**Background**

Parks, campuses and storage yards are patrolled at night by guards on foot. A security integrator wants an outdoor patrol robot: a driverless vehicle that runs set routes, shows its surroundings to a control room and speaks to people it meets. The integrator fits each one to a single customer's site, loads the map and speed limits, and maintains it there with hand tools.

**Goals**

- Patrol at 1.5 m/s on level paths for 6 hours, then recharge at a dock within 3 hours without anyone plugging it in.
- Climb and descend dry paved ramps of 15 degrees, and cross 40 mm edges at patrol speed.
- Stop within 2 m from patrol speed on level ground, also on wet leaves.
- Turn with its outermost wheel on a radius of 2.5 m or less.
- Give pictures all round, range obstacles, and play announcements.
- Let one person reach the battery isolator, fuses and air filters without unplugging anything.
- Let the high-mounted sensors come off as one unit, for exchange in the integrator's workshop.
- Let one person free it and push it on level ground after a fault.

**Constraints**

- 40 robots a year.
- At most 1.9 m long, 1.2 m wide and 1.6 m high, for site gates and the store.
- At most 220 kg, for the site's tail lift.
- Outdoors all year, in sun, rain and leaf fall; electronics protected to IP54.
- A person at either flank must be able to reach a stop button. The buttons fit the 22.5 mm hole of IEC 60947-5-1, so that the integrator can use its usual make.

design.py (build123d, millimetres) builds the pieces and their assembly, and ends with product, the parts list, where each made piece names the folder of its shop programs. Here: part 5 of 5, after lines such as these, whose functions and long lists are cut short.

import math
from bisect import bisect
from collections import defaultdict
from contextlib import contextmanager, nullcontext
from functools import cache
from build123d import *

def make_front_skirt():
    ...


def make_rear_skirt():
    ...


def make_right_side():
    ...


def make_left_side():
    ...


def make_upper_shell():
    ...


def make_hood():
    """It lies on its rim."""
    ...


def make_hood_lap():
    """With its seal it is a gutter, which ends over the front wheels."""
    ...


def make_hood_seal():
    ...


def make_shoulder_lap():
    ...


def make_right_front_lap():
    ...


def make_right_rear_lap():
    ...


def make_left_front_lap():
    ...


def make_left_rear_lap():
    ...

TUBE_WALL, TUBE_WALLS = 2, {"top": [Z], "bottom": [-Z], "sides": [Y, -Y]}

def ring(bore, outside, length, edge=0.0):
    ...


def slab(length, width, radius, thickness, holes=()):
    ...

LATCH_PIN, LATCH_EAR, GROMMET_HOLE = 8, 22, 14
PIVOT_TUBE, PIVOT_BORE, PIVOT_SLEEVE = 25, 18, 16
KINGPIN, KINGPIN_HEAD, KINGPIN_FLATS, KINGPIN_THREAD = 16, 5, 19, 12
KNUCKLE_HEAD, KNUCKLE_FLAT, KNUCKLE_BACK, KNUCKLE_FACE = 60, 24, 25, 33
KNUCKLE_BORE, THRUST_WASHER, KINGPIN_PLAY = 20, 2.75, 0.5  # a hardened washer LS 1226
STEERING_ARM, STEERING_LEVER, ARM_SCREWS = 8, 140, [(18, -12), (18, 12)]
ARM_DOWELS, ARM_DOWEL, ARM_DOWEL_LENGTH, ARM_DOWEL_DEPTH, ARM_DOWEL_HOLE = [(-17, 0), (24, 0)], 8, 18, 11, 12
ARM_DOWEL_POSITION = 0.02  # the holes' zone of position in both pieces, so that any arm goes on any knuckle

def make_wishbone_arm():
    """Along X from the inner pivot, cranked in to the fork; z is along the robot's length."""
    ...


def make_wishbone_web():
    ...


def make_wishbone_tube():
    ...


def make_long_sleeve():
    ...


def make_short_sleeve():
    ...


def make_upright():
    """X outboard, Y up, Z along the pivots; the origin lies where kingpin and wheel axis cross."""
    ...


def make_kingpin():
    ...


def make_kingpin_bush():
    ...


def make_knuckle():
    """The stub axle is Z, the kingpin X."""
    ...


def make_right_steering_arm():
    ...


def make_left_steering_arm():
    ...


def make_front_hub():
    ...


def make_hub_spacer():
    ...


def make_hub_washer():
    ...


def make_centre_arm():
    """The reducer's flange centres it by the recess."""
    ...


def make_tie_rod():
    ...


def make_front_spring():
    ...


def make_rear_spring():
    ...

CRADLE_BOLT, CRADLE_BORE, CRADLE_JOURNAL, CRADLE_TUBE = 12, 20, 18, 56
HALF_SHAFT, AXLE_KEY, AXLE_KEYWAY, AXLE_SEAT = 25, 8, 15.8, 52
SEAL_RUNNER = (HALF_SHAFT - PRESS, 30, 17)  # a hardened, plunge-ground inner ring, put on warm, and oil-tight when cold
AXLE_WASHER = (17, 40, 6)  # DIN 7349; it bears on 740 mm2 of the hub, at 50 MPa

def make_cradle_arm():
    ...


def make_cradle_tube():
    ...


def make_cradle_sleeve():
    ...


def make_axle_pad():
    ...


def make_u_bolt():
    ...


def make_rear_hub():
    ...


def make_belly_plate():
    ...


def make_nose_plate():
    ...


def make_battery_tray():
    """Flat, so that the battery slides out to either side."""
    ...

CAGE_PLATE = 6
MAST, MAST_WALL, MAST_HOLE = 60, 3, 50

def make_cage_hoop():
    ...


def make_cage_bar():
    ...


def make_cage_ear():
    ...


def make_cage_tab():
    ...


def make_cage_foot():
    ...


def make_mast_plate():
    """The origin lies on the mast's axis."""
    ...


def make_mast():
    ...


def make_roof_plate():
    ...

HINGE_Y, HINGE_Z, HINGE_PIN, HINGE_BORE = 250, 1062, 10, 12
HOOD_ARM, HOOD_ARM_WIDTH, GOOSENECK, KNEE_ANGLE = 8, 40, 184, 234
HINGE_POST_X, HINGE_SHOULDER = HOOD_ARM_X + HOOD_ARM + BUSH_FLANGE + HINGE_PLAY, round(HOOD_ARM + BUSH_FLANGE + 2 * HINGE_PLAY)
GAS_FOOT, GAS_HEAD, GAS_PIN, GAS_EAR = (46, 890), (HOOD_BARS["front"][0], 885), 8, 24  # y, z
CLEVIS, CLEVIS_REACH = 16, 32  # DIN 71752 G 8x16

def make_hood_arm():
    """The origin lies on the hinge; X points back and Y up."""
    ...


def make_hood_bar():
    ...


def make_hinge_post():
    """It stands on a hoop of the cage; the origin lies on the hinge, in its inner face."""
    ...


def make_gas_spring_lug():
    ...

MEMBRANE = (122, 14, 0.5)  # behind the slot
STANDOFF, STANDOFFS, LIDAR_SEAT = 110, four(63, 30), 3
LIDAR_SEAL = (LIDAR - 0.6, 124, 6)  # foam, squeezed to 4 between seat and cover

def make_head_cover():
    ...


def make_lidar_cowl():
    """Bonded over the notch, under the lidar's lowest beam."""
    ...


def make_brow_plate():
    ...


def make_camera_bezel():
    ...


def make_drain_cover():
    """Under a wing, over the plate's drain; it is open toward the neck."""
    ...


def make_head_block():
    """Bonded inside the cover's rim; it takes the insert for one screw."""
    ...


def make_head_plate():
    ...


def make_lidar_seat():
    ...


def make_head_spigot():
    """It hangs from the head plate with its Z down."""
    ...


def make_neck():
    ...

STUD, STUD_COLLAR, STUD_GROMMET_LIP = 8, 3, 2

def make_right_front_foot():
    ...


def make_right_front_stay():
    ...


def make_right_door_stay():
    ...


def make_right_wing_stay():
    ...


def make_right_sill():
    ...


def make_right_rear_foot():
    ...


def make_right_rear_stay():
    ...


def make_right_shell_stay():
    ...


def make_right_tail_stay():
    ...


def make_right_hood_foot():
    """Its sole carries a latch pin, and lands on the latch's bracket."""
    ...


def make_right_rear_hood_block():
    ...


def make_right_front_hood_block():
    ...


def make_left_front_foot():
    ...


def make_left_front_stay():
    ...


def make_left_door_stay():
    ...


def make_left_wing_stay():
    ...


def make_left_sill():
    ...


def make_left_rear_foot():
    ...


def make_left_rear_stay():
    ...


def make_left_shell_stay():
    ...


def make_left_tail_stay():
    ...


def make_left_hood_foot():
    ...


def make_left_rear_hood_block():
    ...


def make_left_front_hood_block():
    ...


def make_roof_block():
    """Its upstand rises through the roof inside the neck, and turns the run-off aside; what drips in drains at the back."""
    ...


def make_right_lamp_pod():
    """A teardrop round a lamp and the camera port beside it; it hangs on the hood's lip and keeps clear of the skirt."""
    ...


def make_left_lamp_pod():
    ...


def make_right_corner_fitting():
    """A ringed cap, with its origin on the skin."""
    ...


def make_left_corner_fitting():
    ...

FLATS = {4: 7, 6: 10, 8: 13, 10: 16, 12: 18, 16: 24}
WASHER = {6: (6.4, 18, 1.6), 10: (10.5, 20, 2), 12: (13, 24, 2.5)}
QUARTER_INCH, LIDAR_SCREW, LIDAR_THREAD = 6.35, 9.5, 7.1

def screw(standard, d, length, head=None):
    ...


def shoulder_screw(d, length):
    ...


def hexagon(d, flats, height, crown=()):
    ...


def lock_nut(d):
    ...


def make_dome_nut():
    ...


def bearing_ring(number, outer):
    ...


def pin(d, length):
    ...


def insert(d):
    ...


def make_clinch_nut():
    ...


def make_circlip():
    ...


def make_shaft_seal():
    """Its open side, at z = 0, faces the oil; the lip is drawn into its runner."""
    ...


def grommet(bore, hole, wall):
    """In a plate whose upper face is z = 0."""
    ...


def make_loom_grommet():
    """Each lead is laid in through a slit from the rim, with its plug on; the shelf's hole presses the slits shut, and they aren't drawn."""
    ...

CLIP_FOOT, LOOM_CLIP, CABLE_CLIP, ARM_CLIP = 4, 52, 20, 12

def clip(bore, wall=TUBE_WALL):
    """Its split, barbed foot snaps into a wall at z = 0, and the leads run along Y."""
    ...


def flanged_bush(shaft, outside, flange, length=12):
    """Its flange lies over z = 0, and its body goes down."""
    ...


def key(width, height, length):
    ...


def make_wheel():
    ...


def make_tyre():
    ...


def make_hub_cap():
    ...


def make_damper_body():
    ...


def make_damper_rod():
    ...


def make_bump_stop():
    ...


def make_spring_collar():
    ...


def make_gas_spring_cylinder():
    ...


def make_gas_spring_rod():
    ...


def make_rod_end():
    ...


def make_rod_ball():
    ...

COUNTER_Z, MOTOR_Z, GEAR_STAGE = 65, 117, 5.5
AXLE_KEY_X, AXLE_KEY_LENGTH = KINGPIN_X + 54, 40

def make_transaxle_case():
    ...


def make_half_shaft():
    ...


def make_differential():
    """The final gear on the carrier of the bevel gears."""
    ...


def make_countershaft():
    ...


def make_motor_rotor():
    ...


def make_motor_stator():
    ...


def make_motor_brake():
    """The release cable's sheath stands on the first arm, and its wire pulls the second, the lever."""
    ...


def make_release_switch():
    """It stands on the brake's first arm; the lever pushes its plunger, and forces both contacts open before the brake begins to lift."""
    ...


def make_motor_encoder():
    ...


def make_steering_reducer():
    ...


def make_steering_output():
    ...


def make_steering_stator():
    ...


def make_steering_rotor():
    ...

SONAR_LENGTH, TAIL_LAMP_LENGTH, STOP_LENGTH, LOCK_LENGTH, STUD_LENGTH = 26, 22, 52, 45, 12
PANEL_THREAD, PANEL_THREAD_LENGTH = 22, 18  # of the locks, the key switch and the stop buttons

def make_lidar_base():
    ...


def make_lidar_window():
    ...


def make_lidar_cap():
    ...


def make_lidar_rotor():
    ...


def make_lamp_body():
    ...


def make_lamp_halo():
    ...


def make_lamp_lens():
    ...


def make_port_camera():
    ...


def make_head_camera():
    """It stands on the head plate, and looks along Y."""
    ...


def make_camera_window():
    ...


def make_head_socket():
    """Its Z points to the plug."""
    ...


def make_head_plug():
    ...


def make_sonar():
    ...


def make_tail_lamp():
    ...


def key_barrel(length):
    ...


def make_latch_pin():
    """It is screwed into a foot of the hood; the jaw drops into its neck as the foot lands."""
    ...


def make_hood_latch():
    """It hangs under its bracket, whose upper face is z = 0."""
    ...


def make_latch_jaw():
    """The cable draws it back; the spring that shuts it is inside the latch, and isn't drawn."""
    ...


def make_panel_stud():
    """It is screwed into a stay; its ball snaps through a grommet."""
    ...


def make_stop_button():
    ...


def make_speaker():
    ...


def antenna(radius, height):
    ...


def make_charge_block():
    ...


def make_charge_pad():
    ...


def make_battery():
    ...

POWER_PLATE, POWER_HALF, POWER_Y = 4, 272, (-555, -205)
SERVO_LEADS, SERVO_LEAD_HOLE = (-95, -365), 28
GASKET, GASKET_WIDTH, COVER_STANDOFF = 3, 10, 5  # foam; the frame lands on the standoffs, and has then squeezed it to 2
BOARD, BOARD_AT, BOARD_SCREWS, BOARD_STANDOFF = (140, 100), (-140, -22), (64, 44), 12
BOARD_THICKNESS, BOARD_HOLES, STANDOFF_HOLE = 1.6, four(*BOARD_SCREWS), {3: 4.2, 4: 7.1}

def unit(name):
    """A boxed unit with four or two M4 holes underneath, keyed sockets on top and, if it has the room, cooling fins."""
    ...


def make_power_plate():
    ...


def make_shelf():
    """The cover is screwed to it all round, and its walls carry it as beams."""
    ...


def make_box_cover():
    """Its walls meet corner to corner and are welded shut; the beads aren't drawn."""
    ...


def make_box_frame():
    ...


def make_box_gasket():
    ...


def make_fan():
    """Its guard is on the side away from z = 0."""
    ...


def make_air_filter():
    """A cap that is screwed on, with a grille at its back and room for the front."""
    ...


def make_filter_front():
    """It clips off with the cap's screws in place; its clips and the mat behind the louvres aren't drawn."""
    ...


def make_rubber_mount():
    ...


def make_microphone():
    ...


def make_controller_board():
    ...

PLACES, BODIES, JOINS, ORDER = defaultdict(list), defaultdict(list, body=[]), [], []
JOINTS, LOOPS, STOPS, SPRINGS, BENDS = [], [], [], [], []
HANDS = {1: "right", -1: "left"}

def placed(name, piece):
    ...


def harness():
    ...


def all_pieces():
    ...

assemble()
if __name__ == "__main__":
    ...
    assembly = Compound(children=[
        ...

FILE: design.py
        *placed("Cradle arm", make_cradle_arm()),  # Cradle arm
        *placed("Cradle tube", make_cradle_tube()),  # Cradle tube
        *placed("Axle pad", make_axle_pad()),  # Axle pad
        *placed("Cradle bush", flanged_bush(CRADLE_JOURNAL, CRADLE_BORE, 26)),  # Cradle bush
        *placed("Cradle sleeve", make_cradle_sleeve()),  # Cradle sleeve
        *placed("Half shaft", make_half_shaft()),  # Half shaft
        *placed("Transaxle case", make_transaxle_case()),  # Transaxle case
        *placed("Motor stator", make_motor_stator()),  # Motor stator
        *placed("Motor brake", make_motor_brake()),  # Motor brake
        *placed("Release switch", make_release_switch()),  # Release switch
        *placed("Motor encoder", make_motor_encoder()),  # Motor encoder
        *placed("Differential", make_differential()),  # Differential
        *placed("Countershaft", make_countershaft()),  # Countershaft
        *placed("Motor rotor", make_motor_rotor()),  # Motor rotor
        *placed("U-bolt", make_u_bolt()),  # U-bolt
        *placed("Inner ring 6205", bearing_ring(6205, outer=False)),  # Inner ring 6205
        *placed("Outer ring 6205", bearing_ring(6205, outer=True)),  # Outer ring 6205
        *placed("Circlip", make_circlip()),  # Circlip
        *placed("Seal runner", ring(*SEAL_RUNNER, 0.3)),  # Seal runner
        *placed("Shaft seal", make_shaft_seal()),  # Shaft seal
        *placed("Axle key", key(AXLE_KEY, 7, AXLE_KEY_LENGTH)),  # Axle key
        *placed("Rear hub", make_rear_hub()),  # Rear hub
        *placed("Cap screw M10x40", screw("ISO4762", 10, 40)),  # Cap screw M10x40
        *placed("Axle washer", ring(*AXLE_WASHER)),  # Axle washer
        *placed("Hub washer", make_hub_washer()),  # Hub washer
        *placed("Lock nut M16", lock_nut(16)),  # Lock nut M16
        *placed("Hub cap", make_hub_cap()),  # Hub cap
        *placed("Lock nut M8", lock_nut(8)),  # Lock nut M8
        *placed("Cap screw M12x90", screw("ISO4762", 12, 90)),  # Cap screw M12x90
        *placed("Lock nut M12", lock_nut(12)),  # Lock nut M12
        *placed("Damper body", make_damper_body()),  # Damper body
        *placed("Damper rod", make_damper_rod()),  # Damper rod
        *placed("Bump stop", make_bump_stop()),  # Bump stop
        *placed("Rear spring", make_rear_spring()),  # Rear spring
        *placed("Spring collar", make_spring_collar()),  # Spring collar
        *placed("Cap screw M8x45", screw("ISO4762", 8, 45)),  # Cap screw M8x45
        *placed("Wishbone tube", make_wishbone_tube()),  # Wishbone tube
        *placed("Wishbone arm", make_wishbone_arm()),  # Wishbone arm
        *placed("Wishbone web", make_wishbone_web()),  # Wishbone web
        *placed("Pivot bush", flanged_bush(PIVOT_SLEEVE, PIVOT_BORE, 24)),  # Pivot bush
        *placed("Long sleeve", make_long_sleeve()),  # Long sleeve
        *placed("Cap screw M10x170", screw("ISO4762", 10, 170)),  # Cap screw M10x170
        *placed("Lock nut M10", lock_nut(10)),  # Lock nut M10
        *placed("Front spring", make_front_spring()),  # Front spring
        *placed("Upright", make_upright()),  # Upright
        *placed("Short sleeve", make_short_sleeve()),  # Short sleeve
        *placed("Knuckle", make_knuckle()),  # Knuckle
        *placed("Right steering arm", make_right_steering_arm()),  # Right steering arm
        *placed("Arm dowel", pin(ARM_DOWEL, ARM_DOWEL_LENGTH)),  # Arm dowel
        *placed("Button screw M6x20", screw("ISO7380", 6, 20)),  # Button screw M6x20
        *placed("Kingpin bush", make_kingpin_bush()),  # Kingpin bush
        *placed("Thrust washer", ring(KINGPIN_THREAD + 0.1, 26, THRUST_WASHER)),  # Thrust washer
        *placed("Kingpin", make_kingpin()),  # Kingpin
        *placed("Washer M12", ring(*WASHER[12])),  # Washer M12
        *placed("Front hub", make_front_hub()),  # Front hub
        *placed("Inner ring 6204", bearing_ring(6204, outer=False)),  # Inner ring 6204
        *placed("Outer ring 6204", bearing_ring(6204, outer=True)),  # Outer ring 6204
        *placed("Hub spacer", make_hub_spacer()),  # Hub spacer
        *placed("Cap screw M10x80", screw("ISO4762", 10, 80)),  # Cap screw M10x80
        *placed("Left steering arm", make_left_steering_arm()),  # Left steering arm
        *placed("Steering reducer", make_steering_reducer()),  # Steering reducer
        *placed("Steering stator", make_steering_stator()),  # Steering stator
        *placed("Steering output", make_steering_output()),  # Steering output
        *placed("Steering rotor", make_steering_rotor()),  # Steering rotor
        *placed("Centre arm", make_centre_arm()),  # Centre arm
        *placed("Cap screw M6x30", screw("ISO4762", 6, 30)),  # Cap screw M6x30
        *placed("Cap screw M5x12", screw("ISO4762", 5, 12)),  # Cap screw M5x12
        *placed("Washer M10", ring(*WASHER[10])),  # Washer M10
        *placed("Tie rod", make_tie_rod()),  # Tie rod
        *placed("Thin nut M10", hexagon(10, FLATS[10], 5)),  # Thin nut M10
        *placed("Rod end", make_rod_end()),  # Rod end
        *placed("Rod ball", make_rod_ball()),  # Rod ball
        *placed("Cap screw M10x35", screw("ISO4762", 10, 35)),  # Cap screw M10x35
        *placed("Battery tray", make_battery_tray()),  # Battery tray
        *placed("Clinch nut M6", make_clinch_nut()),  # Clinch nut M6
        *placed("Cap screw M6x16", screw("ISO4762", 6, 16)),  # Cap screw M6x16
        *placed("Belly plate", make_belly_plate()),  # Belly plate
        *placed("Nose plate", make_nose_plate()),  # Nose plate
        *placed("Button nut", ring(PANEL_THREAD, 29, 5)),  # Button nut
        *placed("Loudspeaker", make_speaker()),  # Loudspeaker
        *placed("Button screw M4x10", screw("ISO7380", 4, 10)),  # Button screw M4x10
        *placed("Charge block", make_charge_block()),  # Charge block
        *placed("Charge pad", make_charge_pad()),  # Charge pad
        *placed("Cap screw M6x12", screw("ISO4762", 6, 12)),  # Cap screw M6x12
        *placed("Cable clip", clip(CABLE_CLIP)),  # Cable clip
        *placed("Loom clip", clip(LOOM_CLIP)),  # Loom clip
        *placed("Stud grommet", grommet(STUD, GROMMET_HOLE, TUBE_WALL)),  # Stud grommet
        *placed("Hood latch", make_hood_latch()),  # Hood latch
        *placed("Latch jaw", make_latch_jaw()),  # Latch jaw
        *placed("Power plate", make_power_plate()),  # Power plate
        *placed("Lead grommet", grommet(SERVO_LEAD_HOLE - 8, SERVO_LEAD_HOLE, POWER_PLATE)),  # Lead grommet

        *placed("Traction drive", unit("Traction drive")),  # Traction drive
        *placed("Steering drive", unit("Steering drive")),  # Steering drive
        *placed("Contactor", unit("Contactor")),  # Contactor
        *placed("Isolator", unit("Isolator")),  # Isolator
        *placed("Main fuse", unit("Main fuse")),  # Main fuse
        *placed("Steering fuse", unit("Steering fuse")),  # Steering fuse
        *placed("Minus bar", unit("Minus bar")),  # Minus bar
        *placed("Safety relay", unit("Safety relay")),  # Safety relay
        *placed("Converter 24", unit("Converter 24")),  # Converter 24
        *placed("Converter 12", unit("Converter 12")),  # Converter 12
        *placed("Amplifier", unit("Amplifier")),  # Amplifier
        *placed("Hood socket", unit("Hood socket")),  # Hood socket
        *placed("Cap screw M6x20", screw("ISO4762", 6, 20)),  # Cap screw M6x20
        *placed("Rubber mount", make_rubber_mount()),  # Rubber mount
        *placed("Shelf", make_shelf()),  # Shelf
        *placed("Cover standoff", ring(4, STANDOFF_HOLE[4], COVER_STANDOFF)),  # Cover standoff
        *placed("Board standoff", ring(3, STANDOFF_HOLE[3], BOARD_STANDOFF)),  # Board standoff
        *placed("Loom grommet", make_loom_grommet()),  # Loom grommet
        *placed("Box gasket", make_box_gasket()),  # Box gasket
        *placed("Navigation computer", unit("Navigation computer")),  # Navigation computer
        *placed("Video computer", unit("Video computer")),  # Video computer
        *placed("Ethernet switch", unit("Ethernet switch")),  # Ethernet switch
        *placed("Router", unit("Router")),  # Router
        *placed("Inertial sensor", unit("Inertial sensor")),  # Inertial sensor
        *placed("Controller board", make_controller_board()),  # Controller board
        *placed("Button screw M3x6", screw("ISO7380", 3, 6)),  # Button screw M3x6
        *placed("Box frame", make_box_frame()),  # Box frame
        *placed("Box cover", make_box_cover()),  # Box cover
        *placed("Fan", make_fan()),  # Fan
        *placed("Air filter", make_air_filter()),  # Air filter
        *placed("Filter front", make_filter_front()),  # Filter front
        *placed("Button screw M4x20", screw("ISO7380", 4, 20)),  # Button screw M4x20
        *placed("Cap screw M4x45", screw("ISO4762", 4, 45)),  # Cap screw M4x45
        *placed("Lock nut M4", lock_nut(4)),  # Lock nut M4
        *placed("Button screw M6x10", screw("ISO7380", 6, 10)),  # Button screw M6x10
        *placed("Cage bar", make_cage_bar()),  # Cage bar
        *placed("Cage hoop", make_cage_hoop()),  # Cage hoop
        *placed("Cage foot", make_cage_foot()),  # Cage foot
        *placed("Cage ear", make_cage_ear()),  # Cage ear
        *placed("Cage tab", make_cage_tab()),  # Cage tab
        *placed("Hinge post", make_hinge_post()),  # Hinge post
        *placed("Gas spring lug", make_gas_spring_lug()),  # Gas spring lug
        *placed("Mast plate", make_mast_plate()),  # Mast plate
        *placed("Mast", make_mast()),  # Mast
        *placed("Roof plate", make_roof_plate()),  # Roof plate
        *placed("Mast grommet", grommet(MAST_HOLE - 10, MAST_HOLE, CAGE_PLATE)),  # Mast grommet
        *placed("Radio antenna", antenna(6, 130)),  # Radio antenna
        *placed("Satellite antenna", antenna(35, 40)),  # Satellite antenna
        *placed("Button screw M4x16", screw("ISO7380", 4, 16)),  # Button screw M4x16
        *placed("Cap screw M8x25", screw("ISO4762", 8, 25)),  # Cap screw M8x25
        *placed("Battery", make_battery()),  # Battery
        *placed("Hood bar", make_hood_bar()),  # Hood bar
        *placed("Hood arm", make_hood_arm()),  # Hood arm
        *placed("Hinge bush", flanged_bush(HINGE_PIN, HINGE_BORE, 18, HOOD_ARM)),  # Hinge bush
        *placed("Arm clip", clip(ARM_CLIP, HOOD_ARM)),  # Arm clip
        *placed("Right rear hood block", make_right_rear_hood_block()),  # Right rear hood block
        *placed("Right front hood block", make_right_front_hood_block()),  # Right front hood block
        *placed("Left rear hood block", make_left_rear_hood_block()),  # Left rear hood block
        *placed("Left front hood block", make_left_front_hood_block()),  # Left front hood block
        *placed("Hinge screw", shoulder_screw(HINGE_PIN, HINGE_SHOULDER)),  # Hinge screw
        *placed("Front skirt", make_front_skirt()),  # Front skirt
        *placed("Right front foot", make_right_front_foot()),  # Right front foot
        *placed("Insert M6", insert(6)),  # Insert M6
        *placed("Right front stay", make_right_front_stay()),  # Right front stay
        *placed("Right front lap", make_right_front_lap()),  # Right front lap
        *placed("Right corner fitting", make_right_corner_fitting()),  # Right corner fitting
        *placed("Left front foot", make_left_front_foot()),  # Left front foot
        *placed("Left front stay", make_left_front_stay()),  # Left front stay
        *placed("Left front lap", make_left_front_lap()),  # Left front lap
        *placed("Left corner fitting", make_left_corner_fitting()),  # Left corner fitting
        *placed("Sonar", make_sonar()),  # Sonar
        *placed("Rear skirt", make_rear_skirt()),  # Rear skirt
        *placed("Right rear foot", make_right_rear_foot()),  # Right rear foot
        *placed("Right rear stay", make_right_rear_stay()),  # Right rear stay
        *placed("Right rear lap", make_right_rear_lap()),  # Right rear lap
        *placed("Left rear foot", make_left_rear_foot()),  # Left rear foot
        *placed("Left rear stay", make_left_rear_stay()),  # Left rear stay
        *placed("Left rear lap", make_left_rear_lap()),  # Left rear lap
        *placed("Tail lamp", make_tail_lamp()),  # Tail lamp
        *placed("Right side", make_right_side()),  # Right side
        *placed("Right sill", make_right_sill()),  # Right sill
        *placed("Right door stay", make_right_door_stay()),  # Right door stay
        *placed("Right wing stay", make_right_wing_stay()),  # Right wing stay
        *placed("Left side", make_left_side()),  # Left side
        *placed("Left sill", make_left_sill()),  # Left sill
        *placed("Left door stay", make_left_door_stay()),  # Left door stay
        *placed("Left wing stay", make_left_wing_stay()),  # Left wing stay
        *placed("Button screw M6x12", screw("ISO7380", 6, 12)),  # Button screw M6x12
        *placed("Cap screw M6x35", screw("ISO4762", 6, 35)),  # Cap screw M6x35
        *placed("Upper shell", make_upper_shell()),  # Upper shell
        *placed("Shoulder lap", make_shoulder_lap()),  # Shoulder lap
        *placed("Hood lap", make_hood_lap()),  # Hood lap
        *placed("Hood seal", make_hood_seal()),  # Hood seal
        *placed("Right shell stay", make_right_shell_stay()),  # Right shell stay
        *placed("Right tail stay", make_right_tail_stay()),  # Right tail stay
        *placed("Panel stud", make_panel_stud()),  # Panel stud
        *placed("Left shell stay", make_left_shell_stay()),  # Left shell stay
        *placed("Left tail stay", make_left_tail_stay()),  # Left tail stay
        *placed("Roof block", make_roof_block()),  # Roof block
        *placed("Stop button", make_stop_button()),  # Stop button
        *placed("Key switch", key_barrel(STOP_LENGTH)),  # Key switch
        *placed("Brake release", key_barrel(LOCK_LENGTH)),  # Brake release
        *placed("Hood lock", key_barrel(LOCK_LENGTH)),  # Hood lock
        *placed("Gas spring rod", make_gas_spring_rod()),  # Gas spring rod
        *placed("Gas spring cylinder", make_gas_spring_cylinder()),  # Gas spring cylinder
        *placed("Clevis screw", shoulder_screw(GAS_PIN, CLEVIS)),  # Clevis screw
        *placed("Lock nut M6", lock_nut(6)),  # Lock nut M6
        *placed("Hood", make_hood()),  # Hood
        *placed("Right hood foot", make_right_hood_foot()),  # Right hood foot
        *placed("Latch pin", make_latch_pin()),  # Latch pin
        *placed("Right lamp pod", make_right_lamp_pod()),  # Right lamp pod
        *placed("Lamp body", make_lamp_body()),  # Lamp body
        *placed("Lamp halo", make_lamp_halo()),  # Lamp halo
        *placed("Lamp lens", make_lamp_lens()),  # Lamp lens
        *placed("Port camera", make_port_camera()),  # Port camera
        *placed("Left hood foot", make_left_hood_foot()),  # Left hood foot
        *placed("Left lamp pod", make_left_lamp_pod()),  # Left lamp pod
        *placed("Head plate", make_head_plate()),  # Head plate
        *placed("Head spigot", make_head_spigot()),  # Head spigot
        *placed("Head socket", make_head_socket()),  # Head socket
        *placed("Head plug", make_head_plug()),  # Head plug
        *placed("Head switch", unit("Head switch")),  # Head switch
        *placed("Lidar interface", unit("Lidar interface")),  # Lidar interface
        *placed("Standoff", hexagon(5, 8, STANDOFF)),  # Standoff
        *placed("Button screw M5x12", screw("ISO7380", 5, 12)),  # Button screw M5x12
        *placed("Microphone", make_microphone()),  # Microphone
        *placed("Button screw M3x10", screw("ISO7380", 3, 10)),  # Button screw M3x10
        *placed("Neck", make_neck()),  # Neck
        *placed("Insert M4", insert(4)),  # Insert M4
        *placed("Button screw M4x12", screw("ISO7380", 4, 12)),  # Button screw M4x12
        *placed("Lidar seat", make_lidar_seat()),  # Lidar seat
        *placed("Lidar dowel", pin(4, 8)),  # Lidar dowel
        *placed("Lidar base", make_lidar_base()),  # Lidar base
        *placed("Lidar window", make_lidar_window()),  # Lidar window
        *placed("Lidar cap", make_lidar_cap()),  # Lidar cap
        *placed("Lidar rotor", make_lidar_rotor()),  # Lidar rotor
        *placed("Lidar screw", screw("ISO7380", QUARTER_INCH, LIDAR_SCREW, 11)),  # Lidar screw
        *placed("Lidar seal", ring(*LIDAR_SEAL)),  # Lidar seal
        *placed("Head cover", make_head_cover()),  # Head cover
        *placed("Head block", make_head_block()),  # Head block
        *placed("Head camera", make_head_camera()),  # Head camera
        *placed("Camera window", make_camera_window()),  # Camera window
        *placed("Camera bezel", make_camera_bezel()),  # Camera bezel
        *placed("Brow plate", make_brow_plate()),  # Brow plate
        *placed("Slot membrane", slab(*MEMBRANE[:2], 2, MEMBRANE[2])),  # Slot membrane
        *placed("Lidar cowl", make_lidar_cowl()),  # Lidar cowl
        *placed("Drain cover", make_drain_cover()),  # Drain cover
        *placed("Wheel", make_wheel()),  # Wheel
        *placed("Tyre", make_tyre()),  # Tyre
        *placed("Wheel nut", make_dome_nut()),  # Wheel nut
    ])
    WHEELS = [f"{hand} {end} wheel" for hand in HANDS.values() for end in ("front", "rear")]
    product = {
        "name": "Outdoor patrol robot",
        "yearly": 40,
        "pieces": all_pieces(),
        "bodies": dict(BODIES),  # the electronics box gives a little on its rubber mounts, and is counted with the body
        "joins": JOINS,  # "crimp" is a rivet nut's upset, "glue" on a lamp, camera or window its bed of silicone
        "joints": JOINTS,  # upper wishbones, uprights, the eyes of dampers and gas springs, kingpins and tie rods have no range here: they go only as far as their linkages take them
        "loops": LOOPS,
        "stops": STOPS,
        "springs": SPRINGS,
        "bends": BENDS,
        "tolerances": {"Knuckle": {"features": [{"at": [KNUCKLE_FLAT - ARM_DOWEL_HOLE / 2, y, z], "position": ARM_DOWEL_POSITION} for z, y in ARM_DOWELS]},
                       **{arm: {"features": [{"at": [x, y, STEERING_ARM / 2], "size": "H7", "position": ARM_DOWEL_POSITION} for x, y in ARM_DOWELS]} for arm in ("Right steering arm", "Left steering arm")}},
        "couples": [*({"follows": f"{hand} rear wheel", "drive": "differential", "ratio": 1, "between": [f"Half shaft-{n}", "Differential-1"], "unit": True} for n, hand in enumerate(HANDS.values(), 1)),
                    {"follows": "countershaft", "drive": "differential", "ratio": -GEAR_STAGE, "between": ["Countershaft-1", "Differential-1"], "unit": True},
                    {"follows": "motor rotor", "drive": "countershaft", "ratio": -GEAR_STAGE, "between": ["Motor rotor-1", "Countershaft-1"], "unit": True},
                    {"follows": "steering rotor", "drive": "steering", "ratio": 50, "between": ["Steering rotor-1", "Steering output-1"], "unit": True}],
        # 1 kW at 3000 rpm is 3.2 N m; through 30.25:1 at 92% the pair of wheels gets 88 N m, and 210 at 60 A. Starting on the level takes 30; a 15 degree ramp takes 100, for minutes only, and it parks on the brake.
        # The brake holds 180, more than the rear tyres' grip, as on a mobility scooter. Through the open differential they stop it with 0.28 g dry, 0.19 g wet, and 0.09 g with one of them on wet leaves.
        # The limits follow from the leaves, and from the 2.5 m that the sonars see. The motor could give 1.96 m/s; the controller allows 1.5 on the level and uphill (1.6 m with 0.2 s to react, and 1.7 s of braking),
        # and 0.3 less for each degree of fall, which it has from the map and the inertial sensor. In rain or leaf fall its routes fall by 3 degrees at most, at 0.6 m/s (0.6 m, 1.6 s).
        # Steeper ones are open only on dry, swept paving, at 0.6 m/s: to 8 degrees nose first (0.3 m), and to 15 tail first, with the weight on the braked wheels (0.2 m).
        # 400 W and 50:1 at 92% give the steering 58 N m, and 120 at 23 A. Standing at full lock it needs 21, and 49 to take the inner wheel over a 50 mm edge. Its speed is the controller's limit.
        "drives": [{"joint": "differential", "by": ["Motor stator-1", "Motor rotor-1"], "rated": 88, "peak": 210, "speed": 590, "brake": True},
                   {"joint": "steering", "by": ["Steering stator-1", "Steering rotor-1"], "rated": 58, "peak": 120, "speed": 60},
                   {"joint": "lidar", "by": ["Lidar base-1", "Lidar rotor-1"], "rated": 0.02, "peak": 0.05, "speed": 3600}],
        "rolls": {"along": [0, -1, 0], "wheels": [[wheel, f"Tyre-{n}"] for n, wheel in enumerate(WHEELS, 1)], "driven_by": "left rear wheel"},  # both rear wheels drive
        # 48 V, battery 50 Ah, woken by the key switch: 80 A fuse > isolator > contactor > traction drive (60 A peak, 16 mm2) and, by a 25 A fuse, steering drive (23 A peak, 4 mm2), back by the minus bar.
        # The rear contacts charge it at 20 A through two cores of 4 mm2, to 90%, which leaves room for the 0.9 kW of a descent; its own switch keeps them dead away from the dock.
        # Traction drive > three cores of 16 mm2 to the motor, one lead to its encoder and Hall sensors, one to the brake. Steering drive > motor (3 x 2.5 mm2) and absolute encoder of the servo.
        # 24 V 10 A, converter behind the isolator: the logic of both drives, which so stay awake; safety relay > contactor coil; amplifier > two loudspeakers.
        # The traction drive lifts the spring-applied brake only once it holds the load, and closes it at every halt and on a fault; the brake's 24 V come through two contacts of the safety relay.
        # Any stop button, the brake's release switch (two NC channels each) or the board's watchdog (two potential-free contacts) drops the relay: the drives brake at once, still steering, and two seconds later,
        # when it stands, both STO channels of each, the contactor and the brake's supply open. If the speed doesn't fall, the traction drive's stop monitor closes the brake without waiting.
        # So it can't be reset or driven while the brake is freed, wherever the key is. The relay reports to the board, and closes again only when the key is turned to reset and the contactor's mirror contact shows it open.
        # The board halts the robot for anything that a sonar finds within its stopping distance, and stops feeding the watchdog if it runs over its speed limit, or if a sonar, a drive or the navigation computer falls silent.
        # 12 V 25 A, converter behind the isolator: navigation computer (inertial sensor, satellite antenna), video computer (line to the amplifier), router (four antennas), switch (PoE to the two port cameras),
        # controller board (two lamps, two tail lamps, two fans, two sonar chains, CAN to computer, drives and battery) and, through the head's plug, lidar interface > lidar and head switch (PoE to six cameras and the microphone).
        # The CAN bus is one line, navigation computer > board > traction drive > steering drive, with a short stub to the battery; only its two end units have their 120 ohm terminators switched in.
        # At the board the supply lead ends in a 2-way JST VH, and the others in JST XH: 2 ways for lamps and fans, 3 for the sonars, 4 for CAN with its screen, 6 for the watchdog.
        # Only the red and black supply leads and the motor's phases are single cores; every other lead holds its return. The leads to the hood cross at its hinge and stay plugged in when it opens; they unplug at the hood socket, those to the shell at its switches.
        # The black cables from the hood lock to the latches and from the brake release to the brake's lever are Bowden cables, and carry no current; one key fits both locks and the switch.
        "cables": harness(),
        "order": ORDER,  # the transaxle comes with its bearings, circlips, seals and keys in it; here they are put in one by one
        "show": [{"light": True, "move": {"lidar": 360}, "seconds": 0.8, "steady": True},
                 {"move": {"differential": 240, "lidar": 1080}, "seconds": 1.6, "steady": True},
                 {"move": {"steering": 28, "differential": 300, "lidar": 1620}, "seconds": 1.2},
                 {"move": {"steering": -28, "differential": 360, "lidar": 2340}, "seconds": 1.6},
                 {"move": {"steering": 0, "differential": 480, "lidar": 2880}, "seconds": 1.2}],
        "spec": {"size": [1690, 1050, 1400], "grams": 190000,
                 "volts": 48, "watts": 1000, "run_hours": 6,
                 "ip": 54,  # of the electronics box and the sealed units; the body is only a rain cover, open underneath like a car's
                 "work": [{"drive": "steering", "by": "motor", "out": "right kingpin", "travel": 62, "newtons": 13000, "rated": 58000}],  # that wheel's scrub, and a share of the other's
                 "loads": [{"joint": "differential", "newton_metres": 210}, {"joint": "steering", "newton_metres": 120}]},
    }
